Subject: Welding cell for structural columns

We build and service our own welding stations for steel fabricators. We now need a cantilever robotic welding cell on a 12 m floor track, about 60 a year, with its controls and rests for one column. We have our own rests for a second.

The work is H columns up to 4.5 m long, 600 kg, and 1.2 m across their brackets. They lie with their lowest seams about 0.45 m above the floor. One is loaded while another is welded, so we need at least 9 m of travel at 150 mm/s or more. Welding current goes up to 450 A.

The track gets a strip of floor 13.5 m by 1.9 m, and we can drill the hall floor for anchors. Keep a walkway at least 0.8 m wide between it and the work. With the arm parked, everything must pass under a crane hook at 4.5 m. That crane lifts 2.5 t, so no single lift may be heavier.

The torch mount we stock fits ISO 9409-1-80-6-M8. Allow 12 kg there, with its centre up to 150 mm out from the face and 100 mm off the axis. The wire must come back to a point within 0.5 mm. The torch hose must not catch on the work.

The hall is dry but full of spatter and grinding dust. Supply is three-phase 380 V, 63 A, at the middle of the track. The guard fence is ours, and your stop circuit must take its two-channel contact. The arm must not drop when power fails.

We are a plate and welding shop. Our long mill cuts 2.1 m in one setting, and the paint booth takes 7 m. Castings come from a jobbing foundry. This is a middle-priced product: cost matters, but less than steady welds.

## Design

Axes: x runs along the boom toward the work, y along the track, z up. Masses are estimates until the first cell is weighed.

**1. Where the arm must hang**

The carriage reaches x = 874 at its torch cleaner. With a walkway and work rests 1.23 m long over their feet, a 1.2 m wide column lies between about x = 2,300 and 3,500. I put the arm's first axis at x = 2,835, near the middle, so both flanks are equally easy.

- With the torch upright, its tip is 800 mm below the wrist axis (134 + 666). For a seam at 460 the wrist stands at 1,260, which is 1,497 below the shoulder.
- The links give 765 + √(1,097² + 200²) = 1,880. That leaves √(1,880² − 1,497²) + 130 = 1,267 mm to each side. The far edge needs about 660.
- A boom 1 m shorter would put that edge 1.7 m away, out of reach.

The arm hangs from the boom's underside. Bolted to its side wall, the first joint would have to carry the stretched arm's weight, more than 1,400 N·m against 866 rated. Hanging, it only has to accelerate the arm.

**2. A boom that does not twist**

The boom is a welded S355 box, 520 wide and 535 deep, with 12 mm flanges and 10 mm webs. An H section with the same flanges and one 20 mm web has about 1/700 of its torsional stiffness, and a swinging arm twists the boom.

The column is a 12 mm box, 593 deep at the waist. Under 340 kg of arm and welding gear, the boom bends 0.06 mm and the column's lean adds about 0.24 mm at the arm. Stiffness sets the plates; stress stays low.

**3. Guides that also hold down**

The column stands at one end of the deck, which leaves room for welder and cabinet. The load is therefore lopsided: about 3.2 t moving, with moments of 2.0 t·m toward the work and 1.2 t·m along the track while the arm hangs down. Rails are 1,370 apart and blocks 1,080.

- Heaviest block: 3.2/4 + 2.0/(4 × 0.685) + 1.2/(4 × 0.54) = 2.09 t, or about 20 kN.
- Opposite block: the same terms subtracted give −0.49 t. It is pulled upward at rest.

Plain wheels would lift off. Size 45 profile rails hold both ways. Pleated covers keep spatter off them.

**4. A track in pieces the shop can handle**

Two H-beams run side by side in two 6 m sections, joined by bolted and dowelled splices. A section weighs about 1.7 t: 97 kg/m × 12 m of beam, plus ties, ribs and seats. It fits the booth and the crane.

Rail seats are 1,890 long and rack seats 1,885, one mill setting each. They are milled after welding, because welding pulls the beams out of line. The uncut stock stays as a shoulder for rail and rack.

Feet stand outside the beams' webs, where a spanner reaches them. A cross tie at each foot takes the resulting twist. Each foot is rated at 50 kN.

**5. Moving 3 t along 10 m**

A 63 mm screw over 10 m would whirl at about 77 rpm, so 150 mm/s would need a lead of 117 mm. A module 3 rack has no such limit.

The 25-tooth pinion and 70:1 gearbox give 3,000/70 × π × 75 / 60 = 168 mm/s. Force is 6.4 × 70 × 0.9 / 0.0375 = 10.8 kN. Reaching speed in half a second takes 1 kN plus friction, so a smaller motor could save cost later. The gearbox sits in slots, and a jack screw sets the backlash.

**6. Torque at each joint**

| Joint | Needed | Rated |
|---|---|---|
| J1 | inertia only | 9.5 × 107.25 × 0.85 = 866 N·m |
| J2, arm level | 146 kg·m × 9.81 = 1,430 N·m | 14.3 × 125.21 × 0.85 = 1,522 |
| J3, forearm level | about 450 N·m | 4.8 × 121 × 0.85 = 494 |
| J4 | about 40 N·m | 1.27 × 87.5 × 0.8 = 89 |
| J5 | 12 × 9.81 × 0.30 = 35, plus 4 for the wrist | 0.64 × 100 × 0.72 = 46 |
| J6 | 12 × 9.81 × 0.10 = 12 N·m | 1.27 × 28 × 0.92 = 33 |

Cycloidal reducers with their own main bearings carry J1 to J3. J4 and J5 use strain-wave units. Every motor has a power-off brake.

Base, turret and upper arm are ductile iron. From the elbow outward the castings are aluminium A356, because that weight loads both J2 and J3.

**7. A torch hose that cannot snag from feeder to torch**

The 24 mm torch cable runs from the feeder behind the elbow, through J4's tube, between the fork's prongs and through the 50 mm bore of J6. Outside the forearm it would need a loop large enough for J4 and J6 to turn. The hollow wrist costs a belt, a bevel pair and a spur pair: 42/18 × 34/17 × 96/16 = 28. An eccentric sleeve and shims take out most of the play.

**8. Supply to a moving column**

Feeding at mid-track means a 5.7 m energy chain serves 10 m of travel. Mains, weld return, gas, air, console and safety lines run in it. At 450 A, the 150 mm² return carries 3 A/mm². Lines to the arm rise in a 52 mm conduit inside column and boom, drawn in through five covered hand holes.

The welder takes 24,000/(√3 × 380) = 36 A and the drives about 10 A.

**9. Making 60 a year**

- Structure: laser- or flame-cut plate with sawn bar, angle and tube, welded and painted. No dies.
- Arm links: sand castings with 3 mm of stock on machined faces.
- Wrist nose, bearing carrier and belt covers: milled from plate.
- Spur gears and the J6 lay and output shafts: turned, hobbed, case-hardened, and ground where they run.
- Cabinet, console and brackets: laser-cut sheet, folded where needed.
- Bought: motors, reducers, rails, rack, welder, torch, sensors, controls, cable ramp.

**10. Building and servicing it**

1. Weld the track sections, mill the seats, bolt the splice, level and anchor.
2. Fit rails, rack and blocks; lower the carriage on; set the backlash.
3. Bolt on the column, then the boom. Hang the boom from a low lifting beam that the hook takes at its middle: the boom's eyes are 3.7 m apart and end 0.61 m below the hook, so slings spread from the hook would lie too flat.
4. Build the arm upright from the turret, turn it over and bolt it to the boom's pad.
5. Fit welding gear and cabinet, anchor console and work rests, lay the cables, anchor the ramp over the weld return, test the stops.

Grease ports stay reachable. One screw frees the wire spool. The cabinet door lifts off its hinges.

**11. Check against the brief**

- Track and strip: met. 12.2 m by 1.70 m, torch cleaner and the energy chain's loop at the end of travel included.
- Walkway: met, 0.94 m from the torch cleaner to the nearest rest's foot. The 24 mm weld return cable crosses it on the floor, where people would trip on it, so it runs under a rubber ramp 0.9 m long and 40 mm high. The console's lines, up to 12 mm thick, still lie bare on the floor where its operator stands, and so do the mains, air and gas lines, up to 26 mm thick, over the last 0.7 m to the track; before release they must all run under ramps too.
- Travel and speed: met. 10 m at 167 mm/s.
- Work size: met for reach. The rests take the column's weight on two 1.15 m tops. Fixed stops would keep brackets that reach past them, from x = 2,990, off the rests. Each stop is therefore an angle held by two M8 screws, and comes off so that a bracket can lie on a rest too. What hangs below the column's flanges must still lie clear of the rests.
- 450 A: met for the current itself. Welder and torch are rated 500 A. How long they bear 450 A without a pause isn't shown; their duty cycles have to be checked against the longest seams.
- Hook at 4.5 m: met with the arm parked, 3.89 m over the lifting eyes. Swung up, the arm could rise above the hook, so a software limit keeps every part of it below 3.89 m too.
- Loading beside the running arm: missed. Before release a safety controller reading safety-rated encoders must enforce that limit and also keep arm and carriage off the loading side. The border between the two sides, the stopping distances of arm and carriage and the safety level of each function have to be worked out first. Until then, columns are loaded only with the stop circuit open.
- Heaviest lift 2.5 t: met on estimated mass, about 1.7 t.
- Torch mount: met. The flange follows the standard.
- 12 kg payload: to be tested. On estimated masses J2 has only 6 % to spare with the arm level and J3 9 %, and hoses, cables and the retractors named below take part of both.
- Return within 0.5 mm: to be tested. The rack's nominal backlash is 0.18 mm, and the J6 gears add 0.05 mm at the wire. The play of the travel gearbox and of J1 to J5 comes on top and must first be added up at the arm's working reach.
- Torch hose: missed. From feeder to torch it cannot catch. But the hose bundle and the wire conduit loop outside between shoulder and elbow, and the sensor lead hangs in a loop at the wrist; any of them can catch. Before release, spring retractors must take up these loops; any beyond the shoulder use up part of J2's 6 %, and any beyond the elbow part of J3's 9 % too. Their places, strokes and pull have to be worked out over the arm's whole range, within what hoses and cables leave of the 1,522 − 1,430 = 92 N·m that J2 has to spare and of the 494 − 450 = 44 N·m of J3.
- Supply: met. About 47 A of 63 A.
- Fence contact: met, through a two-channel safety relay.
- Arm holds without power: to be tested on each cell. Every joint's motor has a brake that sets when power fails. J2's must hold 1,430/125.21 = 11.4 N·m and J3's 450/121 = 3.7 N·m; their ratings have yet to be confirmed.
- Spatter and dust: covers and seals are fitted; their life is to be tested. The rack lies outside the pleated covers, open to grinding dust, and still needs a cover of its own.
- Shop limits: met. Longest seat 1.89 m, longest weldment 6 m.
- Cost: not costed. The parts list has to be priced for 60 a year.

The model does not yet include all that is required before release: it lacks the safety controller, the safety-rated encoders, the spring retractors, the rack's cover and the ramps over the console's and supply lines.

Two more trade-offs. At the ends of travel a block stands 540 mm past the last foot, where the beam gives about 0.07 mm against 0.02 mm between feet. And an emergency stop tilts the J1 bearing by an estimated 3,700 N·m, above its normal 2,450 though inside its momentary 4,900.

design.py (build123d, millimetres) builds the pieces and their assembly, and ends with product, the parts list, where each made piece names the folder of its shop programs. Its other words: bodies: what moves as one, the first standing still; joins: how the copies of a body hold; joints: a tree, each at 0 in the pose drawn; after: joints that move first; holds_by: the pair that keeps a setting, or hand, or load; lifts_off: kept on by its weight, or free to be pulled out; couples: gears, screws, belts and cables; cables: drawn only; order: each copy with the way it comes from, and how far; show: about six seconds of the product at work; stands: false if it is held, hung or bolted down; mounted: what a wall, door or bench holds; slings: cloth or cord fast to two bodies; yearly: how many are made in a year; spec: the ratings, loads, sizes and flows of such a product; drives: what moves each axis; tools: tool points with their payload; tolerances: datums, sizes and fits that matter, by piece. Part 1 of 6:

FILE: design.py
"""Cantilever robotic welding cell: a six-axis arm hung under a box boom that travels on a 12 m floor track."""
import math
from bisect import bisect
from collections import namedtuple
from functools import cache
from itertools import accumulate

from build123d import *


# ---- Track: two welded H-beams in two sections each; x across, y along
section_l, travel = 6000, 10000
beam_x, beam_w, beam_z0, beam_z1 = 685, 270, 100, 400
top_flange_t, bottom_flange_t, web_t, rib_t, cheek_t, end_t, splice_t = 20, 16, 10, 10, 8, 12, 20
web_z0, web_z1, beam_end = beam_z0 + bottom_flange_t, beam_z1 - top_flange_t, section_l - end_t
taper_y, taper_angle, taper_r, cheek_y = 5480, 22, 50, 5380
foot_pitch, foot_x, rib_gap = 1250, 95, 230
stations = [150, *(k * foot_pitch for k in range(1, 5))]
splice_bolts, splice_dowels = [(x, z) for x in (-65, 65) for z in (140, 345)], [(x, 280) for x in (-65, 65)]
tie_w, tie_wall, tie_z = 100, 5, 200
end_pad_t, end_pad_holes = 6, [(x, z) for x in (-70, 70) for z in (325, 370)]
# Size 45 profile rail: 45 x 38, M12 on a 105 pitch; flanged blocks 120 wide and 60 high, M12 on 100 x 80
rail_w, rail_h, rail_pitch, rail_holes, block_h, block_y = 45, 38, 105, 36, 60, 540
block_holes = [(x, y) for x in (-50, 50) for y in (-40, 40)]
seat_w, seat_t, seat_stock = 70, 20, 5  # seats and pads are milled after welding; beside rail and rack the stock stays as a shoulder
rail_z = beam_z1 + seat_t
rack_m, rack_teeth, rack_w, rack_holes, rack_back, rack_hole_x, pinion_teeth = 3, 200, 30, 8, 545, 534, 25
rack_l, rack_line, rack_seat_w, rack_seat_t = rack_teeth * math.pi * rack_m, rack_back - rack_w + rack_m, 40, 25
bellows_w, bellows_top, cuff_t = 266, 510, 8
folds, fold_w = 120, 48  # a fold opens to 88 and shuts to 2.5; the travel asks for 86.4, and leaves 2.6
bellows_holes = [(-104, 425), (104, 425)]
stop_x, stop_t, buffer_z, buffer_l = 63, 25, 426, 40
switch_overrun, buffer_overrun = 10, 25  # past the end of the travel the switches trip, then the buffers are met
chain_x, chain_w, chain_h, chain_pitch, chain_r, chain_loop_y, chain_sag = -300, 150, 50, 66, 160, 3390, 7
chain_fixed_y, chain_end_y = 820, 965  # the moving end stands outside the carriage, so the bow always runs ahead of it
trough_t, trough_l, trough_h, trough_z, feed_y, feed_d = 3, 3000, 110, tie_z + tie_w / 2, 450, 110
glide_w, glide_l, glide_screws = 15, 750, (75, 675)  # the upper run slides on these bars where the lower run ends
chain_low = trough_z + trough_t + chain_h / 2
chain_top_z = chain_low + 2 * chain_r
flag_x, flag_w, flag_top, flag_t = 200, 60, 420, 4

# ---- Carriage; y from its middle
carriage_y = -200
deck_w, deck_l, deck_t, deck_z = 1660, 1800, 25, 660
pad_t = 35
girder_t, girder_z, girder_x, cross_y = 16, rail_z + block_h + pad_t, (590, 780), (-795, -295, 150)
pad_w, pad_l, frame_t, skirt_t = 220, 150, 18, 2
bellows_y = block_y + pad_l / 2 + frame_t
stop_y = travel / 2 + bellows_y + buffer_overrun + buffer_l
pinion_x, pinion_y, drive_plate_t, gearbox_ratio, gearbox_l, gearbox_pilot, gearbox_pcd = rack_line - rack_m * pinion_teeth / 2, -130, 20, 70, 185, 130, 165
mesh_slide, jack_x, jack_t, jack_z = 4, -105, 16, 7.5  # the gearbox slides so far each way to set the backlash
hanger_t, chain_window = 6, (130, 44)
skirt_holes = [(deck_w / 2 - 18, y) for y in (-840, -280, 280, 840)]
skirt_face_holes, skirt_gap = [(y, 570) for y in (-500, 280)], 45
skirt_x = girder_x[1] + girder_t / 2 + skirt_gap
bumper_t, bumper_holes = 10, [(x, 555) for x in (-70, 70)]
deck_cable_holes = [(-30, -545, 240), (320, 80, 100), (-480, -60, 120)]  # under column and cabinet, behind the welder
lubricator_at = (-300, 620)
lubricator_holes = [(lubricator_at[0] + x, lubricator_at[1]) for x in (-63, 63)]

# ---- Column and boom; y from their middle
column_y, column_w, column_t = -545, 500, 12
column_back, column_waist, column_toe, column_brow, waist_z = -325, 268, 510, 440, (1365, 2620)
flange_x, flange_w, foot_flange_t, head_flange_t, seat_flange_t = (-392, 578), 660, 40, 25, 20
flange_bolts = [(sum(flange_x) / 2 + k * 210, y) for k in range(-2, 3) for y in (-295, 295)]
boom_x, boom_z, boom_w, boom_flange_t, boom_web_t, boom_lip = (-750, 3075), (3240, 3775), 520, 12, 10, 10
column_z = (deck_z + foot_flange_t, boom_z[0] - seat_flange_t - head_flange_t)
column_bend_r, diaphragm_t, column_diaphragms, boom_diaphragms = 36, 10, (1400, 2000, 2580), (-320, 435, 1100, 1750, 2400)
eye_points = [(x, y) for x in (boom_x[0] + 70, boom_x[1] - 70) for y in (-195, 195)]
eye_pad_w, eye_pad_t, eye_shank = 110, 25, 36
arm_x, arm_z, arm_pad_w, arm_pad_t, arm_pad_plate = 2835, 3232, 436, 29.5, 30
boom_port, conduit_d, anchor_x = (2550, 165, 110), 52, 140
hand_hole_d, hand_cover_d, hand_cover_t, hand_pcd = 220, 280, 3, 252  # for drawing in the conduit
column_hand_holes, boom_hand_holes = [(0, 1700), (0, 2950)], [(x, 0) for x in (anchor_x - 40, 1425, boom_port[0] + 10)]

# ---- Arm. Its own frame stands upright on the base's mounting face: x forward, z away from the boom
shoulder_x, shoulder_z, upper_l, elbow_z, fore_l, flange_l = 130, 475, 765, 200, 1097, 134
pose = {"J1": 25, "J2": 8, "J3": 13, "J4": 0, "J5": 66, "J6": 32}
base_r, base_h, base_wall, base_foot_t, base_deck_z, base_panel_x = 228, 148, 11, 26, 78, -234
base_bolts = [(x, y) for x in (-190, 190) for y in (-190, 190)]
base_dowels = [(-168, -168), (168, 168)]
panel_w, panel_t = 248, 4
panel_holes = [(k * (panel_w / 2 - 7), z) for k in (-1, 1) for z in (14, 70)]
turret_z, turret_r, drum_r, motor_pad_z, barrel_r = 152, 255, 232, 234, 145
side_y, j2_motor_y, j3_motor_y, elbow_r, nacelle_r = -162, 85, 60, 106, 101
stock = 3  # left on cast faces that are machined
# Rows of the lofted links: station, two limits across, two along the pull, fullness, parting
neck_rows = [(215, -44, 216, -172, 160, 2.5, 0), (270, -40, 226, -166, 142, 2.8, 0), (340, -30, 240, -158, 112, 3.2, 0), (410, -14, 256, -150, 84, 3.6, 0), (470, 0, 262, -146, 72, 3.6, 0)]
upper_rows = [(70, -108, 108, 10, 86, 4, 50), (150, -94, 94, 8, 94, 4, 50), (260, -76, 76, 14, 106, 3.6, 50), (400, -68, 68, 20, 112, 3.4, 50), (560, -68, 68, 14, 102, 3.4, 50), (660, -76, 76, 7, 82, 3.6, 50), (720, -82, 82, 7, 74, 4, 50)]
cheek_rows = [(-50, 0, 84, -132, 44, 4, 0), (0, -40, 124, -140, 52, 4, 0), (70, 10, 166, -138, 64, 4, 0), (135, 54, 186, -124, 78, 4, 0), (205, 60, 188, -94, 90, 4, 0)]
tube_rows = [(222, -68, 68, -68, 68, 2, 0), (290, -68, 68, -68, 68, 2, 0), (420, -59, 59, -59, 59, 2, 0), (560, -54, 54, -54, 54, 2.1, 0), (630, -60, 60, -54, 54, 2.4, 0), (690, -88, 88, -58, 58, 3.2, 0), (735, -98, 98, -60, 60, 4, 0)]
hub_r, hub_h, hub_wall, hub_floor, cap_t, clamp_x, clamp_z, clamp_h = (140, 108), (93, 80), 21, (49, 38), 2, (300, 500), 116, 60
clamp_holes = [(0, -34), (0, 34)]

# Bought drives, to catalogue sizes
Servo = namedtuple("Servo", "side length pilot pcd screw flange shaft out key")
servo_3k = Servo(130, 265, 110, 145, 8, 14, 22, 48, 6)
servo_2k = Servo(130, 220, 110, 145, 8, 14, 22, 48, 6)
servo_1k5 = Servo(110, 205, 95, 130, 8, 14, 19, 45, 6)
servo_400 = Servo(60, 130, 50, 70, 4, 7, 14, 30, 5)
servo_200 = Servo(60, 108, 50, 70, 4, 7, 14, 30, 5)
Reducer = namedtuple("Reducer", "flange_d flange_t pilot back nose out out_d case_pcd case_m case_n out_pcd out_m out_n bore ratio")
rv_j1 = Reducer(250, 22, 200, 20, 40, 52, 180, 230, 10, 12, 142, 12, 9, 88, 35.75)
rv_j2 = Reducer(238, 30, 202, 35, 62, 69, 180, 220, 10, 12, 150, 12, 12, 41, 125.21)
rv_j3 = Reducer(183, 20, 150, 22, 42, 48, 130, 167, 8, 12, 104, 10, 9, 37, 121)
hd_j4 = Reducer(170, 20, 138, 28, 46, 54, 120, 155, 8, 8, 98, 8, 8, 58, 50)
j2_seat_y, j3_seat_y = (side_y + r.flange_t + r.case_m + 2 for r in (rv_j2, rv_j3))
Gear = namedtuple("Gear", "module teeth width backlash")
j1_wheel, j1_pinion, j4_wheel, j4_pinion = Gear(2, 96, 18, 0.14), Gear(2, 32, 20, 0.14), Gear(1.25, 63, 12, 0.14), Gear(1.25, 36, 13, 0.14)  # each bears 0.19 of error in its centres
travel_pinion = Gear(rack_m, pinion_teeth, 28, 0.18)
# The J6 train is set at assembly, the spur pair by an eccentric sleeve and the bevels by shims: 1.4 minutes of play, 0.05 at the wire
j6_wheel, j6_pinion, bevel_teeth, bevel_backlash = Gear(1, 96, 10, 0.01), Gear(1, 16, 12, 0.01), (17, 34), 0.02
j1_centres, j4_centres, j6_centres = (a.module * (a.teeth + b.teeth) / 2 for a, b in ((j1_wheel, j1_pinion), (j4_wheel, j4_pinion), (j6_wheel, j6_pinion)))
j1_gear_z, j4_gear_x = 186, 70
Ring = namedtuple("Ring", "bore outer width")  # bearings and lip seals
b6828, b6810, b7200, b7900, sx70 = Ring(140, 175, 18), Ring(50, 65, 7), Ring(10, 30, 9), Ring(10, 22, 6), Ring(70, 90, 10)
seat_d, journal_r = (lambda b: b.outer + (0.01 if b.bore < 100 else 0.03)), (lambda b: b.bore / 2 + 0.005)  # inner rings are pressed on, outer rings slide in
pilot_play = 0.03  # on milled bores that centre a reducer or a large motor
j1_seal, j4_seal, j6_seal = Ring(62, 80, 8), Ring(44, 55, 7), Ring(75, 90, 8)
j6_bore_seal = Ring(55, 63, 5)  # closes the J6 gear case against the cable's bore
cord, groove_w, groove_h = 2.5, 3.4, 1.9  # O-ring cord and its groove
thin_cord, step_w, step_h = 1.5, 2.1, 1.1  # the same, in a step round a small motor's pilot
nacelle_x, j4_seat_x, j4_bearing_x, root_x, root_r, root_t, root_pcd = (50, 196), 120, 176, 214, 88, 14, 156
fork_x, fork_r, fork_in, fork_out, prong_wall, bay_x, dish_x, dish_z = 700, 68, 86, 108, 10, 890, 750, -22
gasket_t, gasket_gap, cover_h, cover_wall, cover_rim, cover_edge = 1.5, 1.2, 33, 3, 14, 10
cover_holes = [(fork_x + 8, 0), *((x, z) for x in (780, 915, 1050) for z in (7 - fork_r, fork_r - 7)), (fore_l + fork_r - 7, 0)]
wrist_motor_z, j5_motor_x, j6_motor_x, motor_plate_t, belt_y, belt_w = 18, 777, 848, 5, 123, 9
motor_plate_holes = [(x, z) for x in (-41, 41) for z in (-24, 24)]
j5_teeth, j6_teeth, belt_pitch = (24, 24), (18, 42), 5  # HTD 5M pulleys
wrist_w, wrist_r, wrist_front, wrist_bore, nose_front = 168, 56, 105, 50, 122
nose_holes = [(j * y, k * z) for y, z in ((68, 30), (44, 40)) for j in (-1, 1) for k in (-1, 1)]
nose_pins, nose_pin_l = [(-58, 42), (58, -42)], 7.5
j6_gear_x, j6_bearing_x, lip_d, lip_t = 86, 101, 84, 3  # two lips clamp the J6 bearing's outer ring
nip = 0.15  # stays open under the wrist nose and under the tool flange, so that their screws bear on the bearing's rings
wheel_room_x = j6_gear_x - 2
bore_seal_x = wheel_room_x - j6_bore_seal.width
sleeve_d, sleeve_x, sleeve_throw, sleeve_screws, shim_t = 42, (24, 84), 0.2, (45, 63), 0.5  # the lay shaft's eccentric sleeve
lay_x = (sleeve_x[0], sleeve_x[1] - b7200.width)
j5_case_pcd, j5_out_pcd, trunnion_pcd, output_pcd = 93, 52, 38, 61
tool_d, tool_pcd, tool_t, tool_rim = 100, 80, 8, 3.5  # ISO 9409-1-80-6-M8
# Hard stops of J1 to J3, met 2 to 4 degrees past each end of the range: a padded pin on one link, a rib, ear or flank on the other
stop_pin_d, stop_pin_l, stop_boss_d, stop_thread, stop_rib_t, j1_stop_r, j1_stop_ribs = 36, 36, 42, 22, 16, 192, (170.3, 189.7)
j2_stop, j3_stop, hub_ears = (165, 192), (130, 34), ((182, 75), (146, -75))  # radius and angle
mark_depth = 5  # each joint is at its zero where the two pins of a gauge go into a hole on either side of it
neck_l, neck_bend, neck_offset, mount_l, holder_l = 415, 45, 115, 110, 141
spool_at, spool_d, spool_w, bracket_t, strap_t = (-72, -356, 494), 270, 103, 8, 6
inlet_at = (70, -410, 648)  # of the wire conduit
spool_bracket_holes = [(x, y) for x in (-130, -75) for y in (-100, -150)]
scanner_holes, scanner_plate_holes = [(x, 695) for x in (125, 195)], [(x, 580) for x in (105, 155)]
feeder_bracket_holes, feeder_holes, feeder_z = [(y, z) for y in (-24, 24) for z in (50, 78)], [(x, y) for x in (-265, -110) for y in (-45, 45)], 135
j1_wheel_pcd, j4_wheel_pcd = 100, 62

# ---- Units on the deck and on the floor
welder_at, welder_holes = (-605, -465), [(x, y) for x in (-172, 172) for y in (-230, 230)]
cabinet_at, cabinet_d, cabinet_w, cabinet_h, cabinet_t, cabinet_foot = (430, 365), 500, 690, 545, 2, 30
cabinet_feet = [(x, y) for x in (-205, 205) for y in (-280, 280)]
floor_stud, panel_stud, door_stud, deck_stud = (190, -215), (-120, 90), (310, 120), (-76, -200)  # earth studs
cleaner_z, cleaner_y, cleaner_tilt, cleaner_holes = 1060, -480, 30, [(x, y) for x in (25, 235) for y in (-70, 70)]
console_at, console_w, console_t, console_floor_t = (-2665, 550), 530, 2, 5
console_back = [(0, 0), (0, 1000), (-400, 1484), (-445, 1385)]  # y and z of the skins
console_front = [(-390, 0), (-390, 514), (-125, 610), (-125, 970), (-445, 1385)]
tray_z, tray_y = (735, 885), -390
trestle_at, trestle_l, trestle_w, trestle_h, trestle_t, trestle_foot_t = [(2540, -4210), (2430, -960)], 1150, 290, 440, 8, 10
strip_w, strip_t = 60, 20
ramp_at, ramp_l = (895, 700), 900  # over the weld return, across the walkway
work_x, work_y, work_h, work_t, stub_y, stub_x = (2305, 2880), (-4420, -40), 220, 14, (-2260, -1880), 3490

TAP_DRILL = {3: 2.5, 4: 3.3, 5: 4.2, 6: 5.0, 8: 6.8, 10: 8.5, 12: 10.2, 16: 14.0, 20: 17.5, 24: 21.0}
PITCH = {3: 0.5, 4: 0.7, 5: 0.8, 6: 1.0, 8: 1.25, 10: 1.5, 12: 1.75, 16: 2.0, 20: 2.5, 24: 3.0}
CLEAR = {3: 3.4, 4: 4.5, 5: 5.5, 6: 6.6, 8: 9, 10: 11, 12: 13.5, 16: 17.5, 20: 22}
HEAD = {3: 5.5, 4: 7, 5: 8.5, 6: 10, 8: 13, 10: 16, 12: 18, 16: 24, 20: 30}
REAMED = DOWEL, DOWEL_TIGHT, TOOL_PIN, PIN, PIN_TIGHT = 10.02, 9.98, 8.01, 4.01, 3.98  # for pins of 10, 8 and 4 mm
CLINCH, FITTING = 5.4, 22.3  # holes for an M4 self-clinching nut, and for a 22 mm fitting to IEC 60947-5-1
ADD, CUT, KEEP = Mode.ADD, Mode.SUBTRACT, Mode.INTERSECT
XY, XZ, YZ = Plane.XY, Plane.XZ, Plane.YZ
sin, cos, tan = (lambda a, f=f: f(math.radians(a)) for f in (math.sin, math.cos, math.tan))


# ---- Features. Each works on the part that is being built; a plane's normal points out of the face
def facing(way, origin=(0, 0, 0)):
    """The plane through origin that looks along way: its sketch axes are (y, z), (x, z) or (x, y), the second reversed on the far side."""
    normal = {"+X": (1, 0, 0), "-X": (-1, 0, 0), "+Y": (0, 1, 0), "-Y": (0, -1, 0), "+Z": (0, 0, 1), "-Z": (0, 0, -1)}[way]
    return Plane(origin, (0, 1, 0) if "X" in way else (1, 0, 0), normal)


def flipped(points):
    return [(u, -v) for u, v in points]


def bolt_circle(pcd, count, start=None):
    start = 180 / count if start is None else start
    return [(pcd / 2 * cos(start + 360 * k / count), pcd / 2 * sin(start + 360 * k / count)) for k in range(count)]


def prism(points, z0, z1, plane=XY, mode=ADD, r=0):
    """An outline, extruded; r rounds all its corners, a third number in a point that corner."""
    with BuildSketch(plane.offset(z0)) as s:
        Polygon(*[p[:2] for p in points], align=None)
        for p in points:
            if len(p) > 2 or r:
                fillet(s.vertices().sort_by_distance((*p[:2], 0))[0], p[2] if len(p) > 2 else r)
    extrude(s.sketch, z1 - z0, dir=plane.z_dir, mode=mode)


def block(x0, x1, y0, y1, z0, z1, plane=XY, mode=ADD, r=0):
    prism([(x0, y0), (x1, y0), (x1, y1), (x0, y1)], z0, z1, plane, mode, r)


def blocks(points, w, h, z0, z1, plane=XY, mode=ADD, r=0):
    with BuildSketch(plane.offset(z0)) as s:
        with Locations(*points):
            RectangleRounded(w, h, r) if r else Rectangle(w, h)
    extrude(s.sketch, z1 - z0, dir=plane.z_dir, mode=mode)


def rods(points, d, z0, z1, plane=XY, mode=ADD):
    with Locations(*[plane.location * Pos(*p, (z0 + z1) / 2) for p in points]):
        Cylinder(d / 2, z1 - z0, mode=mode)


def rod(d, z0, z1, plane=XY, mode=ADD):
    rods([(0, 0)], d, z0, z1, plane, mode)


def drill(points, d, depth, plane=XY):
    rods(points, d, -depth, 0, plane, CUT)


def blind(points, d, depth, plane=XY):
    """Holes that end in the drill's point."""
    for at in points:
        lathe([(0, 0), (d / 2, 0), (d / 2, -depth), (0, -depth - 0.3 * d)], Plane(plane.location * Pos(*at)), CUT)


def tap(points, m, depth, plane=XY):
    """Blind threads, with the tap drill three pitches deeper."""
    drill(points, m, depth, plane)
    drill(points, TAP_DRILL[m], depth + 3 * PITCH[m], plane)


def sink(points, m, depth, plane=XY, head=None):
    """Clearance holes with a counterbore for a socket head."""
    drill(points, CLEAR[m], depth, plane)
    drill(points, HEAD[m] + 1.5, head or m + 0.5, plane)


def lathe(profile, plane=XY, mode=ADD):
    """A profile of (radius, height) revolved about the plane's normal; a third number rounds that corner."""
    with BuildSketch(Plane(plane.origin, plane.x_dir, -plane.y_dir)) as s:
        Polygon(*[p[:2] for p in profile], align=None)
        for p in profile:
            if len(p) > 2:
                fillet(s.vertices().sort_by_distance((*p[:2], 0))[0], p[2])
    revolve(s.sketch, Axis(plane.origin, plane.z_dir), mode=mode)


def bore(d, depth, plane=XY, lead=0.5):
    """A seat with a lead-in chamfer."""
    lathe([(0, 0), (d / 2 + lead, 0), (d / 2, -lead), (d / 2, -depth), (0, -depth)], plane, CUT)


def fold(path, t, z0, z1, plane=XZ, r=None):
    """Sheet of thickness t folded along the middle line path, with inside radius r."""
    with BuildSketch(plane.offset(z0)) as s:
        with BuildLine():
            FilletPolyline(*path, radius=(r or t) + t / 2)
        trace(line_width=t)
    extrude(s.sketch, z1 - z0, dir=plane.z_dir)


def hexagon(across, z0, z1, plane=XY, mode=ADD):
    prism(bolt_circle(across / cos(30), 6, 0), z0, z1, plane, mode)


def teeth(gear, z0):
    """Involute teeth of 20 degrees, the first one on x."""
    m, z, width, backlash = gear
    pitch_r = m * z / 2
    base, tip, root = pitch_r * cos(20), pitch_r + m, pitch_r - 1.25 * m
    involute = lambda r: math.degrees(math.sqrt(max(r * r / base ** 2 - 1, 0)) - math.acos(min(base / r, 1)))
    half = lambda r: math.degrees((math.pi - backlash / m) / 2 / z) + involute(pitch_r) - involute(r)
    polar = lambda r, a: (r * cos(a), r * sin(a), z0)
    low = max(base, root + 0.3 * m)
    middle, foot = (low + tip) / 2, min(half(low) + math.degrees(0.22 * m / root), 170 / z)
    edges = []
    for a in (360 * k / z for k in range(z)):
        for side in (-1, 1):
            edges += [Edge.make_line(polar(root, a + side * foot), polar(low, a + side * half(low))), Edge.make_three_point_arc(*(polar(r, a + side * half(r)) for r in (low, middle, tip)))]
        edges += [Edge.make_line(polar(tip, a - half(tip)), polar(tip, a + half(tip))), Edge.make_line(polar(root, a + foot), polar(root, a + 360 / z - foot))]
    extrude(Face(Wire(edges)), width, dir=(0, 0, 1))


def tip_r(gear):
    return gear.module * (gear.teeth + 2) / 2


def keyway(d, key, z0, z1, plane=XY):
    """DIN 6885 keyway in a hub, on x."""
    block(0, d / 2 + 0.4 * key + 0.3, -key / 2, key / 2, z0, z1, plane, CUT)


def section(x, y0, y1, z0, z1, n, mid):
    """A link's outline across x: n is 2 for an ellipse and 6 for nearly square; both halves lean in from mid by the draft."""
    y, half, edges = (y0 + y1) / 2, (y1 - y0) / 2, []
    for high in (z1 - mid, z0 - mid):
        lean = tan(2) * abs(high)
        turns = [k * math.pi / 400 for k in range(401)]
        rise = [abs(math.sin(t)) ** (2 / n) if 0 < k < 400 else 0 for k, t in enumerate(turns)]
        fine = [Vector(x, y + (half - lean * r) * math.copysign(abs(math.cos(t)) ** (2 / n), math.cos(t)), mid + high * r) for t, r in zip(turns, rise)]
        run = [0, *accumulate((b - a).length for a, b in zip(fine, fine[1:]))]
        spots = [(bisect(run, s := run[-1] * k / 12) - 1, s) for k in range(1, 12)]
        points = [fine[0], *(fine[i] + (fine[i + 1] - fine[i]) * ((s - run[i]) / (run[i + 1] - run[i])) for i, s in spots), fine[-1]]
        ways = [Vector(0, -lean, way * high).normalized() * (run[-1] / 12) for way in (1, -1)]
        edges.append(Edge.make_spline(points, ways, parameters=list(range(13)), scale=False))
    return Wire(edges)


def flowing(rows, wall=0, plane=XY, count=12):
    """A smooth solid through rows, on curves that never overshoot them; with wall, the room inside it."""
    rows = [(r[0], r[1] + wall, r[2] - wall, r[3] + wall, r[4] - wall, *r[5:]) for r in rows]
    rates = [[(v - u) / (b[0] - a[0]) for u, v in zip(a, b)] for a, b in zip(rows, rows[1:])]
    slopes = [rates[0], *([2 * p * q / (p + q) if p * q > 0 else 0 for p, q in zip(a, b)] for a, b in zip(rates, rates[1:])), rates[-1]]
    wires = []
    for x in (rows[0][0] + (rows[-1][0] - rows[0][0]) * i / (count - 1) for i in range(count)):
        k = min(bisect([r[0] for r in rows], x), len(rows) - 1) - 1
        h = rows[k + 1][0] - rows[k][0]
        t = (x - rows[k][0]) / h
        row = [(1 + 2 * t) * (1 - t) ** 2 * a + t * (1 - t) ** 2 * h * p + t * t * (3 - 2 * t) * b + t * t * (t - 1) * h * q for a, b, p, q in zip(rows[k], rows[k + 1], slopes[k], slopes[k + 1])]
        wires.append(plane * section(*row))
    return Solid.make_loft(wires)


# ---- Track
def beam_side(y0):
    """The web's outline from y0 to the tapered end."""
    knee = taper_y - bottom_flange_t / 2 * tan(taper_angle / 2)
    return [(y0, web_z0), (knee, web_z0, taper_r), (beam_end, web_z0 + (beam_end - knee) * tan(taper_angle)), (beam_end, web_z1), (y0, web_z1)]


@cache
def make_beam_web():
    with BuildPart() as p:
        prism(beam_side(splice_t), -web_t / 2, web_t / 2, YZ)
    return p.part


@cache
def make_beam_cheek():
    with BuildPart() as p:
        prism(beam_side(cheek_y), -cheek_t / 2, cheek_t / 2, YZ)
    return p.part


@cache
def make_top_flange():
    with BuildPart() as p:
        block(-beam_w / 2, beam_w / 2, 0, beam_end, 0, top_flange_t)
    return p.part


@cache
def make_bottom_flange():
    with BuildPart() as p:
        z, end = beam_z0 + bottom_flange_t / 2, beam_end - 3.5
        fold([(0, z), (taper_y, z), (end, z + (end - taper_y) * tan(taper_angle))], bottom_flange_t, -beam_w / 2, beam_w / 2, YZ, taper_r)
        drill([(x, y) for x in (-foot_x, foot_x) for y in stations], CLEAR[20], bottom_flange_t, XY.offset(web_z0))
    return p.part


@cache
def make_beam_rib():
    with BuildPart() as p:
        x0, x1, snipe = web_t / 2, beam_w / 2 - 5, 14
        prism([(x0 + snipe, web_z0), (x1, web_z0), (x1, web_z1), (x0 + snipe, web_z1), (x0, web_z1 - snipe), (x0, web_z0 + snipe)], -rib_t / 2, rib_t / 2, XZ)
    return p.part


@cache
def make_splice_plate():
    with BuildPart() as p:
        block(-beam_w / 2, beam_w / 2, web_z0, web_z1, -splice_t, 0, XZ)
        drill(splice_bolts, CLEAR[16], splice_t, XZ)
        for at, d in zip(splice_dowels, (DOWEL, DOWEL_TIGHT)):  # each plate holds one dowel, and takes the other's
            drill([at], d, splice_t, XZ)
    return p.part


@cache
def make_beam_end_plate():
    with BuildPart() as p:
        prism([(-beam_w / 2, 300), (beam_w / 2, 300), (beam_w / 2, bellows_top - 8, 16), (-beam_w / 2, bellows_top - 8, 16)], -end_t, 0, XZ)
        drill(end_pad_holes, 6, end_t, XZ)
        drill(bellows_holes, CLEAR[6], end_t, XZ)
    return p.part


def rubber_pad(holes, w, h, t):
    with BuildPart() as p:
        blocks([(0, sum(z for _, z in holes) / len(holes))], w, h, 0, t, XZ, r=5)
        drill(holes, 7.5, t, XZ.offset(t))
    return p.part


@cache
def make_end_pad():
    return rubber_pad(end_pad_holes, 180, 88, end_pad_t)


@cache
def make_cross_tie():
    with BuildPart() as p:
        half = beam_x - web_t / 2
        blocks([(0, 0)], tie_w, tie_w, -half, half, YZ, r=2 * tie_wall)
        blocks([(0, 0)], tie_w - 2 * tie_wall, tie_w - 2 * tie_wall, -half, half, YZ, CUT, tie_wall)
        drill([(0, 0)], 9, tie_w, XY.offset(tie_w / 2))  # vent
    return p.part


rail_screws = [(0, (k + 0.5) * rail_pitch) for k in range(3 * rail_holes // 2)]
rack_screws = [(rack_hole_x, (k + 0.5) * rack_l / rack_holes) for k in range(3 * rack_holes)]
rail_seat_l, rack_seat_x = rail_holes * rail_pitch / 2, beam_x - beam_w / 2  # a beam's seat is three lengths, as the long table takes them


@cache
def make_rail_seat():
    with BuildPart() as p:  # the rail is pushed against the shoulder
        block(-seat_w / 2, seat_w / 2, 0, rail_seat_l, 0, seat_t)
        block(-seat_w / 2, -rail_w / 2, 0, rail_seat_l, seat_t, seat_t + seat_stock)
        drill(rail_screws[:rail_holes // 2], 12, seat_t, XY.offset(seat_t))
    return p.part


@cache
def make_rack_seat():
    with BuildPart() as p:  # the shoulder takes the thrust of the teeth
        block(rack_seat_x - rack_seat_w, rack_seat_x, 0, rack_l, -rack_seat_t, 0)
        block(rack_back, rack_seat_x, 0, rack_l, 0, seat_stock)
        drill(rack_screws[:rack_holes], 8, rack_seat_t)
    return p.part


def rail_section(play):
    half = [(rail_w / 2, 0), (rail_w / 2, 12), (rail_w / 2 - 6, 18), (rail_w / 2 - 6, 23), (rail_w / 2, 29), (rail_w / 2, rail_h - 4), (rail_w / 2 - 4, rail_h + play)]
    return [(x + play, z) for x, z in half] + [(-x - play, z) for x, z in half[::-1]]


@cache
def make_guide_rail():
    with BuildPart() as p:
        half = rail_holes * rail_pitch / 2
        prism(rail_section(0), -half, half, XZ)
        sink([(0, (k + 0.5) * rail_pitch - half) for k in range(rail_holes)], 12, rail_h, XY.offset(rail_h), 17)
    return p.part


@cache
def make_guide_block():
    with BuildPart() as p:
        block(-60, 60, -49, 49, block_h - 24, block_h)
        block(-43, 43, -70, 70, 9, block_h - 1)
        prism(rail_section(0.03), -70, 70, XZ, CUT)
        drill(block_holes, 12, 24, XY.offset(block_h))
    return p.part


@cache
def make_rack():
    with BuildPart() as p:  # teeth toward -x, pitch line on x = 0
        pitch, back, thick = math.pi * rack_m, rack_back - rack_line, (math.pi * rack_m - travel_pinion.backlash) / 4
        tooth = [(1.25 * rack_m, -thick - 1.25 * rack_m * tan(20)), (-rack_m, -thick + rack_m * tan(20)), (-rack_m, thick - rack_m * tan(20)), (1.25 * rack_m, thick + 1.25 * rack_m * tan(20))]
        prism([(back, 0), (1.25 * rack_m, 0), *((x, y + (k + 0.5) * pitch) for k in range(rack_teeth) for x, y in tooth), (1.25 * rack_m, rack_l), (back, rack_l)], 0, rack_w)
        sink([(x - rack_line, y) for x, y in rack_screws[:rack_holes]], 8, rack_w, XY.offset(rack_w), 9)
    return p.part


@cache
def make_levelling_foot():
    with BuildPart() as p:  # a hollow jack; the stud is a resin anchor that runs through it into the floor
        lathe([(0, 0), (48, 0), (48, 10, 3), (24, 24), (24, 44), (42, 50), (42, beam_z0 - 2), (40, beam_z0), (10, beam_z0), (10, web_z0 + 24), (0, web_z0 + 24)])
    return p.part


@cache
def make_stop_block():
    with BuildPart() as p:
        block(-17, 17, beam_z1, buffer_z + 24, -stop_t, 0, XZ)
        drill([(0, buffer_z)], 10, stop_t, XZ)
    return p.part


@cache
def make_buffer():
    with BuildPart() as p:
        lathe([(0, -22), (5, -22), (5, 0), (20, 0), (18, buffer_l, 6), (0, buffer_l)])
    return p.part


def arch(inset, wall=1, roof=1):
    """Section of the channel over a rail."""
    x, z, low = bellows_w / 2 - inset, bellows_top - inset, beam_z1 + 3
    half = [(x - wall, z - roof), (x - wall, low), (x, low), (x, z)]
    return half + [(-u, v) for u, v in half[::-1]]


def bellows(length):
    step = length / folds / 2
    pleats = [Wire.make_polygon([(u, k * step, v) for u, v in arch(k % 2 * math.sqrt(fold_w ** 2 - step ** 2))]) for k in range(2 * folds + 1)]
    with BuildPart() as p:
        add(Solid.make_loft(pleats, ruled=True), clean=False)
    return p.part


@cache
def make_front_bellows():
    return bellows(beam_end - bellows_y - 2 * cuff_t + carriage_y)


@cache
def make_rear_bellows():
    return bellows(beam_end - bellows_y - 2 * cuff_t - carriage_y)


@cache
def make_bellows_cuff():
    with BuildPart() as p:
        prism(arch(0, 42, 32), -cuff_t, 0, XZ)
        drill(bellows_holes, 6, cuff_t, XZ)
    return p.part


chain_holes = lambda y: [(x, y) for x in (-59, 59)]
glide_x = (chain_w - glide_w) / 2
glide_holes = lambda y0: [(x, y0 + y) for x in (-glide_x, glide_x) for y in glide_screws]
chain_end, bow_top = carriage_y + chain_end_y, chain_low + chain_r * (1 + tan(45 + chain_sag / 2))
sag_y = (chain_loop_y + chain_r + chain_end) / 2
upper_run = [(sag_y, bow_top - (chain_loop_y + chain_r - sag_y) * tan(chain_sag)), (chain_end + 100, chain_top_z), (chain_end, chain_top_z)]


@cache
def make_chain_trough():
    with BuildPart() as p:  # the same holes in all three; those left open drain it
        half, z, floor = chain_w / 2 + 5, trough_t / 2, XY.offset(trough_t)
        fold([(-half, trough_h), (-half, z), (half, z), (half, trough_h)], trough_t, 1 - trough_l, -1)
        drill(chain_holes(chain_fixed_y - 40) + [q for y in range(0, trough_l, glide_l) for q in glide_holes(y)], CLEAR[6], trough_t, floor)
        drill([(0, feed_y)], feed_d, trough_t, floor)
    return p.part


@cache
def make_glide_bar():
    with BuildPart() as p:  # as high as the lower run, with a ramp at each end
        prism([(1, 0), (glide_l - 1, 0), (glide_l - 1, chain_h - 2), (glide_l - 11, chain_h), (11, chain_h), (1, chain_h - 2)], -glide_w / 2, glide_w / 2, YZ)
        drill(flipped([(0, y) for y in glide_screws]), 6, 16, facing("-Z"))
    return p.part


@cache
def make_energy_chain():
    with BuildLine() as way:
        Line((chain_fixed_y, chain_low), (chain_loop_y, chain_low))
        bow = CenterArc((chain_loop_y, chain_low + chain_r), chain_r, -90, 180 + chain_sag)
        FilletPolyline(tuple(bow @ 1)[:2], *upper_run, radius=1200)
    path = way.wires()[0]
    count = round(path.length / chain_pitch)
    pins = [YZ.from_local_coords(path @ (k / count)) for k in range(count + 1)]
    with BuildPart() as p:
        with BuildSketch(YZ.offset(-chain_w / 2), YZ.offset(chain_w / 2 - 10)) as cheeks:
            trace(path.edges(), chain_h - 0.4)
            with Locations(*[(a.Y, a.Z) for a in pins[1:-1]]):
                RegularPolygon(13, 6, mode=CUT)
        extrude(cheeks.sketch, 10, clean=False)
        for y, z in ((chain_fixed_y, chain_low - chain_h / 2), (chain_end, chain_top_z - chain_h / 2)):
            block(-chain_w / 2 + 2, chain_w / 2 - 2, y - 60, y + 8, z, z + 10)
            drill(chain_holes(y - 40), CLEAR[6], 10, XY.offset(z + 10))
        with Locations(*[Plane((a + b) / 2, (1, 0, 0), b - a).location * Pos(0, (-1) ** k * (chain_h / 2 - 5)) for k, (a, b) in enumerate(zip(pins, pins[1:]))]):
            Box(chain_w - 12, 5, 44)
    return p.part


@cache
def make_limit_flag():
    with BuildPart() as p:
        fold([(-40, trough_z + flag_t / 2), (0, trough_z + flag_t / 2), (0, flag_top - flag_t / 2), (flag_w, flag_top - flag_t / 2)], flag_t, -100, 35, r=6)
        block(-10, flag_w, -35, switch_overrun, trough_z + 40, flag_top, mode=CUT)
    return p.part


# ---- Carriage
pad_z = rail_z + block_h
pad_points = [(x, y) for x in (-beam_x, beam_x) for y in (-block_y, block_y)]
deck_under, girder_in, girder_end = deck_z - deck_t, girder_x[0] - girder_t / 2, deck_l / 2 - bumper_t - girder_t
shifted = lambda points, dx, dy: [(x + dx, y + dy) for x, y in points]


@cache
def make_deck():
    with BuildPart() as p:
        block(-deck_w / 2, deck_w / 2, -deck_l / 2, deck_l / 2, 0, deck_t, r=6)
        top = XY.offset(deck_t)
        drill(shifted(flange_bolts, 0, column_y), 20, deck_t, top)
        drill([q for at in pad_points for q in shifted(block_holes, *at)], 22, deck_t, top)  # for the key to the block screws
        drill([(pinion_x, pinion_y)], 200, deck_t, top)
        drill(skirt_holes + lubricator_holes + shifted([deck_stud], *cabinet_at), 6, deck_t, top)
        drill(shifted(welder_holes, *welder_at) + shifted(cabinet_feet, *cabinet_at), 8, deck_t, top)
        for x, y, d in deck_cable_holes:
            drill([(x, y)], d, deck_t, top)
    return p.part


@cache
def make_end_girder():
    with BuildPart() as p:
        half = [(beam_x - 160, girder_z - 12), (beam_x - 145, girder_z + 18), (beam_x + 105, girder_z + 18), (beam_x + 105, deck_under)]
        prism(half + [(-x, z) for x, z in half[::-1]], 0, girder_t, XZ)
        drill(shifted(bumper_holes, beam_x, 0) + shifted(bumper_holes, -beam_x, 0), 6, girder_t, XZ.offset(girder_t))
    return p.part


@cache
def make_chain_girder():
    with BuildPart() as p:  # the end girder that carries the chain, with a window for its lines
        add(make_end_girder())
        blocks([(-chain_x, chain_top_z)], *chain_window, 0, girder_t, XZ, CUT, 20)
    return p.part


@cache
def make_bumper():
    return rubber_pad(bumper_holes, 204, 40, bumper_t)


@cache
def make_long_girder():
    with BuildPart() as p:
        block(-girder_end, girder_end, girder_z, deck_under, -girder_t / 2, girder_t / 2, YZ)
        drill(skirt_face_holes, 6, girder_t, YZ.offset(girder_t / 2))
    return p.part


@cache
def make_cross_girder():
    with BuildPart() as p:
        block(-girder_in, girder_in, girder_z, deck_under, -girder_t / 2, girder_t / 2, XZ)
        blocks([(x, girder_z + 60) for x in (chain_x, 0)], 200, 70, -girder_t, girder_t, XZ, CUT, 34)
    return p.part


@cache
def make_block_pad():
    with BuildPart() as p:
        block(-pad_w / 2, pad_w / 2, -pad_l / 2, pad_l / 2, 0, pad_t)
        drill(block_holes, CLEAR[12], pad_t, XY.offset(pad_t))
    return p.part


@cache
def make_bellows_frame():
    with BuildPart() as p:
        block(-bellows_w / 2, bellows_w / 2, beam_z1 + 6, girder_z, -frame_t, 0, XZ)
        block(-seat_w / 2 - 4, seat_w / 2 + 4, beam_z1, rail_z + rail_h + 3, -frame_t, 0, XZ, CUT)
        drill(bellows_holes, CLEAR[6], frame_t, XZ)
    return p.part


gearbox_holes = bolt_circle(gearbox_pcd, 4, 0)
drive_plate_holds = [(x, y) for x in (-60, 60) for y in (-120, 120)]  # for holding it on the mill


@cache
def make_drive_plate():
    with BuildPart() as p:
        block(jack_x, girder_in - pinion_x, cross_y[1] + girder_t / 2 - pinion_y, cross_y[2] - girder_t / 2 - pinion_y, 0, drive_plate_t)
        with BuildSketch():
            SlotCenterToCenter(2 * mesh_slide, gearbox_pilot)  # its sides take the drive's thrust
            with Locations(*gearbox_holes):
                SlotCenterToCenter(2 * mesh_slide, CLEAR[10])
        extrude(amount=drive_plate_t, mode=CUT)
        drill(drive_plate_holds, CLEAR[6], drive_plate_t, XY.offset(drive_plate_t))
    return p.part


@cache
def make_jack_block():
    with BuildPart() as p:  # its screw holds the pinion in mesh
        block(-30, 30, 0, drive_plate_t + 24, -jack_t, 0, YZ, r=3)
        drill([(0, drive_plate_t + jack_z)], 10, jack_t, YZ)
    return p.part


@cache
def make_skirt():
    with BuildPart() as p:
        x, z, low = skirt_x + skirt_t / 2, deck_z + skirt_t / 2, 430
        fold([(x - 40, z), (x, z), (x, low)], skirt_t, -deck_l / 2, deck_l / 2)
        block(300 - deck_l / 2, deck_l / 2 - 300, low - 10, girder_z - 30, x - 5, x + 5, YZ, CUT)
        drill(skirt_holes, CLEAR[6], skirt_t, XY.offset(deck_z + skirt_t))
        drill(skirt_face_holes, CLEAR[6], skirt_t, YZ.offset(skirt_x + skirt_t))
    return p.part


@cache
def make_chain_hanger():
    with BuildPart() as p:  # an angle under the chain's end
        y, z = girder_end + girder_t + hanger_t / 2, chain_top_z - (chain_h + hanger_t) / 2
        fold([(y, girder_z - 5), (y, z), (chain_end_y + 8, z)], hanger_t, -72, 72, YZ, 9)
        drill(chain_holes(chain_end_y - 40), 6, hanger_t, XY.offset(z + hanger_t / 2))
    return p.part


switch_points, switch_z = [(15, 0), (45, 0)], flag_top + 36


@cache
def make_switch_hanger():
    with BuildPart() as p:
        y, z = cross_y[2] - girder_t / 2 - hanger_t / 2, switch_z - hanger_t / 2
        fold([(y, girder_z + 20), (y, z), (-30, z)], hanger_t, -10, 70, YZ, 9)
        drill(switch_points, 12.5, hanger_t, XY.offset(switch_z))
    return p.part


@cache
def make_limit_switch():
    with BuildPart() as p:
        rod(12, -32, 26)
    return p.part


@cache
def make_lubricator():
    with BuildPart() as p:
        block(-75, 75, -60, 60, 0, 6, r=6)
        block(-50, 50, -55, 55, 6, 70, r=8)
        lathe([(0, 70), (48, 70), (48, 184, 10), (0, 184)])
        drill([(-63, 0), (63, 0)], CLEAR[6], 6, XY.offset(6))
    return p.part


def sun_shaft(play):
    """The gearbox's input coupling with its collar; play makes the room for it."""
    r, z = 22 + play, gearbox_l - 56
    return [(r, gearbox_l - 6), (r, z + 16 + play), (r + 5, z + 16 + play), (r + 5, z - play), (0, z - play)]


@cache
def make_travel_gearbox_input():
    with BuildPart() as p:
        lathe([(0, gearbox_l - 6), *sun_shaft(0)])
        rod(servo_2k.shaft, gearbox_l - servo_2k.out - 1, gearbox_l, mode=CUT)
        keyway(servo_2k.shaft, servo_2k.key, gearbox_l - servo_2k.out - 1, gearbox_l)
    return p.part


@cache
def make_travel_gearbox():
    with BuildPart() as p:
        lathe([(16.05, -70), (48, -70), (48, -18), (gearbox_pilot / 2 - 0.02, -18), (gearbox_pilot / 2 - 0.02, 0), (95, 0), (95, 14), (65, 14), (65, gearbox_l - 20), (16.05, gearbox_l - 20), (16.05, 40), (40.05, 40), (40.05, 9.95), (16.05, 9.95)])
        block(-65, 65, -65, 65, gearbox_l - 20, gearbox_l, r=8)
        lathe([(0, gearbox_l), (servo_2k.pilot / 2, gearbox_l), (servo_2k.pilot / 2, gearbox_l - 6), *sun_shaft(0.04)], mode=CUT)
        drill(motor_holes(servo_2k), 8, 20, XY.offset(gearbox_l))
        drill(gearbox_holes, CLEAR[10], 14, XY.offset(14))
    return p.part


pinion_z = beam_z1 + 2
gearbox_z = girder_z + drive_plate_t


@cache
def make_travel_gearbox_shaft():
    with BuildPart() as p:
        end, top = pinion_z - gearbox_z, gearbox_l - 56.5
        lathe([(0, end), (15.99, end), (15.99, 10), (40, 10), (40, 39.95), (15.99, 39.95), (15.99, top), (0, top)])
        block(0, 20, -4.98, 4.98, end + 1, end + 50)
    return p.part


def pinion(gear, shaft, key, hub_d, hub_l, screw):
    """A keyed pinion with its hub behind the teeth and a set screw over the key."""
    with BuildPart() as p:
        teeth(gear, 0)
        lathe([(0, gear.width), (hub_d / 2, gear.width), (hub_d / 2, gear.width + hub_l - 1), (hub_d / 2 - 1, gear.width + hub_l), (0, gear.width + hub_l)])
        rod(shaft, 0, gear.width + hub_l, mode=CUT)
        keyway(shaft, key, 0, gear.width + hub_l)
        drill([(0, gear.width + hub_l / 2)], screw, hub_d / 2, YZ.offset(hub_d / 2))
    return p.part


pinions = {"Travel pinion": (travel_pinion, 32, 10, 60, 22, 8), "J1 pinion": (j1_pinion, servo_2k.shaft, servo_2k.key, 44, 16, 6), "J4 pinion": (j4_pinion, servo_400.shaft, servo_400.key, 30, 12, 4)}


@cache
def make_travel_pinion():
    return pinion(*pinions["Travel pinion"])


# ---- Column
column_half = column_w / 2 - column_t
column_front = [(column_toe, column_z[0]), (column_waist, waist_z[0]), (column_waist, waist_z[1]), (column_brow, column_z[1])]
toe_angle = math.degrees(math.atan2(column_toe - column_waist, waist_z[0] - column_z[0]))
TOE = Plane((column_waist + (waist_z[0] - cleaner_z) * tan(toe_angle) - 4 / cos(toe_angle), cleaner_y - column_y, cleaner_z), (0, 1, 0), (cos(toe_angle), 0, sin(toe_angle)))
toe_holes = [(y, v) for y in (-60, 60) for v in (-130, -60)]
hand_screws = lambda points: [q for at in points for q in shifted(bolt_circle(hand_pcd, 6), *at)]


def hand_holes(points, t, plane):
    drill(points, hand_hole_d, t, plane)
    drill(hand_screws(points), 6, t, plane)


@cache
def make_hand_cover():
    with BuildPart() as p:
        rod(hand_cover_d, 0, hand_cover_t)
        drill(hand_screws([(0, 0)]), CLEAR[6], hand_cover_t, XY.offset(hand_cover_t))
    return p.part


@cache
def make_column_side():
    with BuildPart() as p:
        prism([(column_back, column_z[0]), column_front[0], (*column_front[1], 40), (*column_front[2], 40), column_front[3], (column_back, column_z[1])], -column_t / 2, column_t / 2, XZ)
    return p.part


@cache
def make_column_back():
    with BuildPart() as p:
        block(-column_half, column_half, *column_z, 0, column_t, YZ)
        hand_holes(column_hand_holes, column_t, YZ.offset(column_t))
    return p.part


@cache
def make_column_front():
    with BuildPart() as p:
        inset = 4 + column_t / 2
        lean = [toe_angle, math.degrees(math.atan2(column_brow - column_waist, column_z[1] - waist_z[1]))]
        ends = [(x - inset / cos(a) - column_t / 2 * sin(a) * tan(a), z + way * column_t / 2 * sin(a)) for (x, z), a, way in zip(column_front[::3], lean, (1, -1))]
        knees = [(column_waist - inset, z - way * inset * tan(a / 2)) for z, a, way in zip(waist_z, lean, (1, -1))]
        fold([ends[0], *knees, ends[1]], column_t, -column_half, column_half, r=column_bend_r)
        drill(toe_holes, 10, column_t + 1, TOE)
    return p.part


@cache
def make_column_diaphragm():
    with BuildPart() as p:
        block(column_back + 4 + column_t, column_waist - 4 - column_t, -column_half, column_half, 0, diaphragm_t, r=20)
        drill([deck_cable_holes[0][:1] + (0,)], 260, diaphragm_t, XY.offset(diaphragm_t))
    return p.part


def flange(t):
    with BuildPart() as p:
        block(*flange_x, -flange_w / 2, flange_w / 2, 0, t, r=10)
        drill(flange_bolts, CLEAR[20], t, XY.offset(t))
        drill([(deck_cable_holes[0][0], 0)], 260, t, XY.offset(t))
    return p.part


@cache
def make_foot_flange():
    return flange(foot_flange_t)


@cache
def make_head_flange():
    return flange(head_flange_t)


@cache
def make_seat_flange():
    return flange(seat_flange_t)


# ---- Boom
boom_half, boom_in = boom_w / 2 - boom_lip - boom_web_t, (boom_z[0] + boom_flange_t, boom_z[1] - boom_flange_t)


@cache
def make_boom_top():
    with BuildPart() as p:
        block(*boom_x, -boom_w / 2, boom_w / 2, 0, boom_flange_t)
        drill(eye_points, 26, boom_flange_t, XY.offset(boom_flange_t))
        hand_holes(boom_hand_holes, boom_flange_t, XY.offset(boom_flange_t))
    return p.part


@cache
def make_boom_bottom():
    with BuildPart() as p:
        block(*boom_x, -boom_w / 2, boom_w / 2, 0, boom_flange_t)
        blocks([(arm_x, 0)], arm_pad_w + 0.4, arm_pad_w + 0.4, 0, boom_flange_t, mode=CUT, r=20)
        for x, y, d in [(deck_cable_holes[0][0], 0, 260), boom_port]:
            drill([(x, y)], d, boom_flange_t, XY.offset(boom_flange_t))
        drill(shifted(clamp_holes, anchor_x, 0), 6, boom_flange_t, XY.offset(boom_flange_t))
    return p.part


@cache
def make_boom_side():
    with BuildPart() as p:
        block(boom_x[0] + 4, boom_x[1] - 4, *boom_in, -boom_web_t / 2, boom_web_t / 2, XZ)
    return p.part


@cache
def make_boom_cap():
    with BuildPart() as p:
        block(-boom_half, boom_half, *boom_in, -boom_web_t / 2, boom_web_t / 2, YZ)
    return p.part


@cache
def make_boom_diaphragm():
    with BuildPart() as p:
        block(-boom_half, boom_half, *boom_in, -diaphragm_t / 2, diaphragm_t / 2, YZ, r=20)
        drill([(0, sum(boom_in) / 2)], 300, diaphragm_t, YZ.offset(diaphragm_t / 2))
    return p.part


@cache
def make_arm_pad():
    with BuildPart() as p:
        blocks([(0, 0)], arm_pad_w, arm_pad_w, 0, arm_pad_t, r=20)
        drill(base_bolts, 20, arm_pad_t, XY.offset(arm_pad_t))
        drill(base_dowels, DOWEL_TIGHT, arm_pad_t, XY.offset(arm_pad_t))
    return p.part


@cache
def make_eye_pad():
    with BuildPart() as p:
        blocks([(0, 0)], eye_pad_w, eye_pad_w, 0, eye_pad_t, r=6)
        drill([(0, 0)], 24, eye_pad_t, XY.offset(eye_pad_t))
    return p.part


@cache
def make_lifting_eye():
    with BuildPart() as p:  # DIN 580 M24
        lathe([(0, -eye_shank), (12, -eye_shank), (12, 0), (25, 0), (25, 5), (14, 14), (0, 14)])
        with Locations(Pos(0, 0, 45) * Rot(90, 0, 0)):
            Torus(35, 10)
    return p.part

# ---- Units on the deck
@cache
def make_welder():
    with BuildPart() as p:  # front toward -y
        prism([(-310, 30), (310, 30), (310, 800, 30), (-265, 800, 40), (-310, 640)], -155, 155, YZ)
        fillet(p.edges().filter_by_position(Axis.Z, 700, 801).filter_by(lambda e: abs(e.center().X) > 154), 24)
        for y in (-230, 230):
            block(-190, 190, y - 25, y + 25, 0, 8, r=6)
            block(-150, 150, y - 25, y + 25, 8, 30)
            with BuildSketch(XZ.offset(-y - 16)) as handle:
                with Locations((0, 785)):
                    Ellipse(128, 100)
                    Ellipse(92, 68, mode=CUT)
                    Rectangle(260, 110, align=(Align.CENTER, Align.MAX), mode=CUT)
            extrude(handle.sketch, 32)
        front = XZ.offset(310)
        blocks([(0, z) for z in range(350, 570, 26)], 230, 12, -8, 0, front, CUT, 5)
        rods([(x, 305) for x in (-95, -30, 95)] + [(0, 600)], 40, 0, 16, front)
        block(-112, 72, 118, 222, -20, 0, front, CUT, 10)
        for side in (-1, 1):
            blocks([(y, z) for y in (-150, 0, 150) for z in range(420, 600, 30)], 110, 10, side * 155 - 4, side * 155 + 4, YZ, CUT, 4)
            rods([(k * y, z) for k in (-1, 1) for y, z in ((285, 175), (285, 365), (285, 555), (245, 745))], 14, side * 155 - 3, side * 155 + 3, YZ)  # the case's screws
        drill(welder_holes, CLEAR[8], 8, XY.offset(8))
    return p.part


WELDER_FACE = Plane((0, -310, 640), (1, 0, 0), (0, -160, 45))


@cache
def make_welder_panel():
    with BuildPart() as p:
        block(-122, 122, 4, 136, 0, 3, WELDER_FACE, r=12)
        rods([(0, 32), (85, 95)], 34, 3, 20, WELDER_FACE)
        blocks([(-62, 105), (14, 105)], 62, 28, 2, 3, WELDER_FACE, CUT)
    return p.part


@cache
def make_coolant_tank():
    with BuildPart() as p:
        block(-111, 71, 119, 221, -20, 3, XZ.offset(310), r=10)
        rods([(-70, 180)], 46, 3, 22, XZ.offset(310))
    return p.part


# The cabinet stands about its middle, its front toward +x
cab_x, cab_y, cab_top = cabinet_d / 2, cabinet_w / 2, cabinet_h
door_split, door_gap = -5, 1.5
lip_x, lip_h, lip_w, foam_w, foam_t = cab_x - cabinet_t - 2, 28, 15, 10, 3  # door and panel squeeze the foam to 2
switch_panel_y, door_y = (-cab_y, door_split - door_gap), (door_split + door_gap, cab_y - 0.5)
front_holes = [(y, z) for y in (switch_panel_y[0] + 30, switch_panel_y[1] - 30) for z in (14, cab_top - 14)]
hinge_at, hinge_z = (cab_x + 3, cab_y + 5), (70, 475)
main_switch_at, stop_button_at, lock_at = (-265, 455), (-180, 480), (25, 370)
contacts_depth, lock_l = 64, 18
filter_at, filter_w = (110, 390), 190
filter_holes = [(filter_at[0] + u, filter_at[1] + v) for u in (-88, 88) for v in (-88, 88)]
rack_posts, chassis_x, chassis_t = [(y, z) for y in (-317, 317) for z in (50, 497)], -cab_x + cabinet_t + 20, 5
drive_points = [(-270 + 90 * k, 385) for k in range(7)]
din_z, din_holes = 215, [(-280, 215), (280, 215)]
computer_at, chassis_stud, board_at, travel_battery_at = (-105, 95), (33, 95), (130, 95), (270, 95)
board_holes, battery_board_holes, cell_y = [(u, v) for u in (-75, 75) for v in (-40, 40)], [(-26, 0), (26, 0)], 6
chassis_board_holes = shifted(board_holes, *board_at) + shifted(battery_board_holes, *travel_battery_at)
drive_holes, computer_holes = [(0, -100), (0, 100)], [(-112, 0), (112, 0)]
cabinet_port, entry_w, entry_t = (-110, -285, 100), 112, 8
entry_screws = [(u, v) for u in (-46, 46) for v in (-46, 46)]
entries = {"mains": (2, -16, 26), "welder": (-26, -23, 20), "power": (15, 32, 18), "signal": (-6, 14, 14), "console": (-6, 33, 12), "travel power": (17, -35, 11), "safety": (31, -25, 10), "welder control": (29, -9, 10),
           "sensors": (28, 7, 10), "travel encoder": (-18, 0, 8), "cleaner": (-38, -4, 8), "lubricator": (8, 5, 6), "limit 1": (17, -2, 5), "limit 2": (32, 21, 5), "earth": (13, 15, 5)}  # place and size of each cable


@cache
def make_cabinet_floor():
    with BuildPart() as p:
        t = cabinet_t
        fold([(-cab_x + t, t / 2), (lip_x - t / 2, t / 2), (lip_x - t / 2, lip_h)], t, t - cab_y, cab_y - t)
        drill(cabinet_feet, CLEAR[8], t, XY.offset(t))
        drill([cabinet_port[:2]], cabinet_port[2], t, XY.offset(t))
        drill(shifted(entry_screws, *cabinet_port[:2]), CLINCH, t, XY.offset(t))
        drill(front_holes[0::2], CLINCH, t, YZ.offset(lip_x))
    return p.part
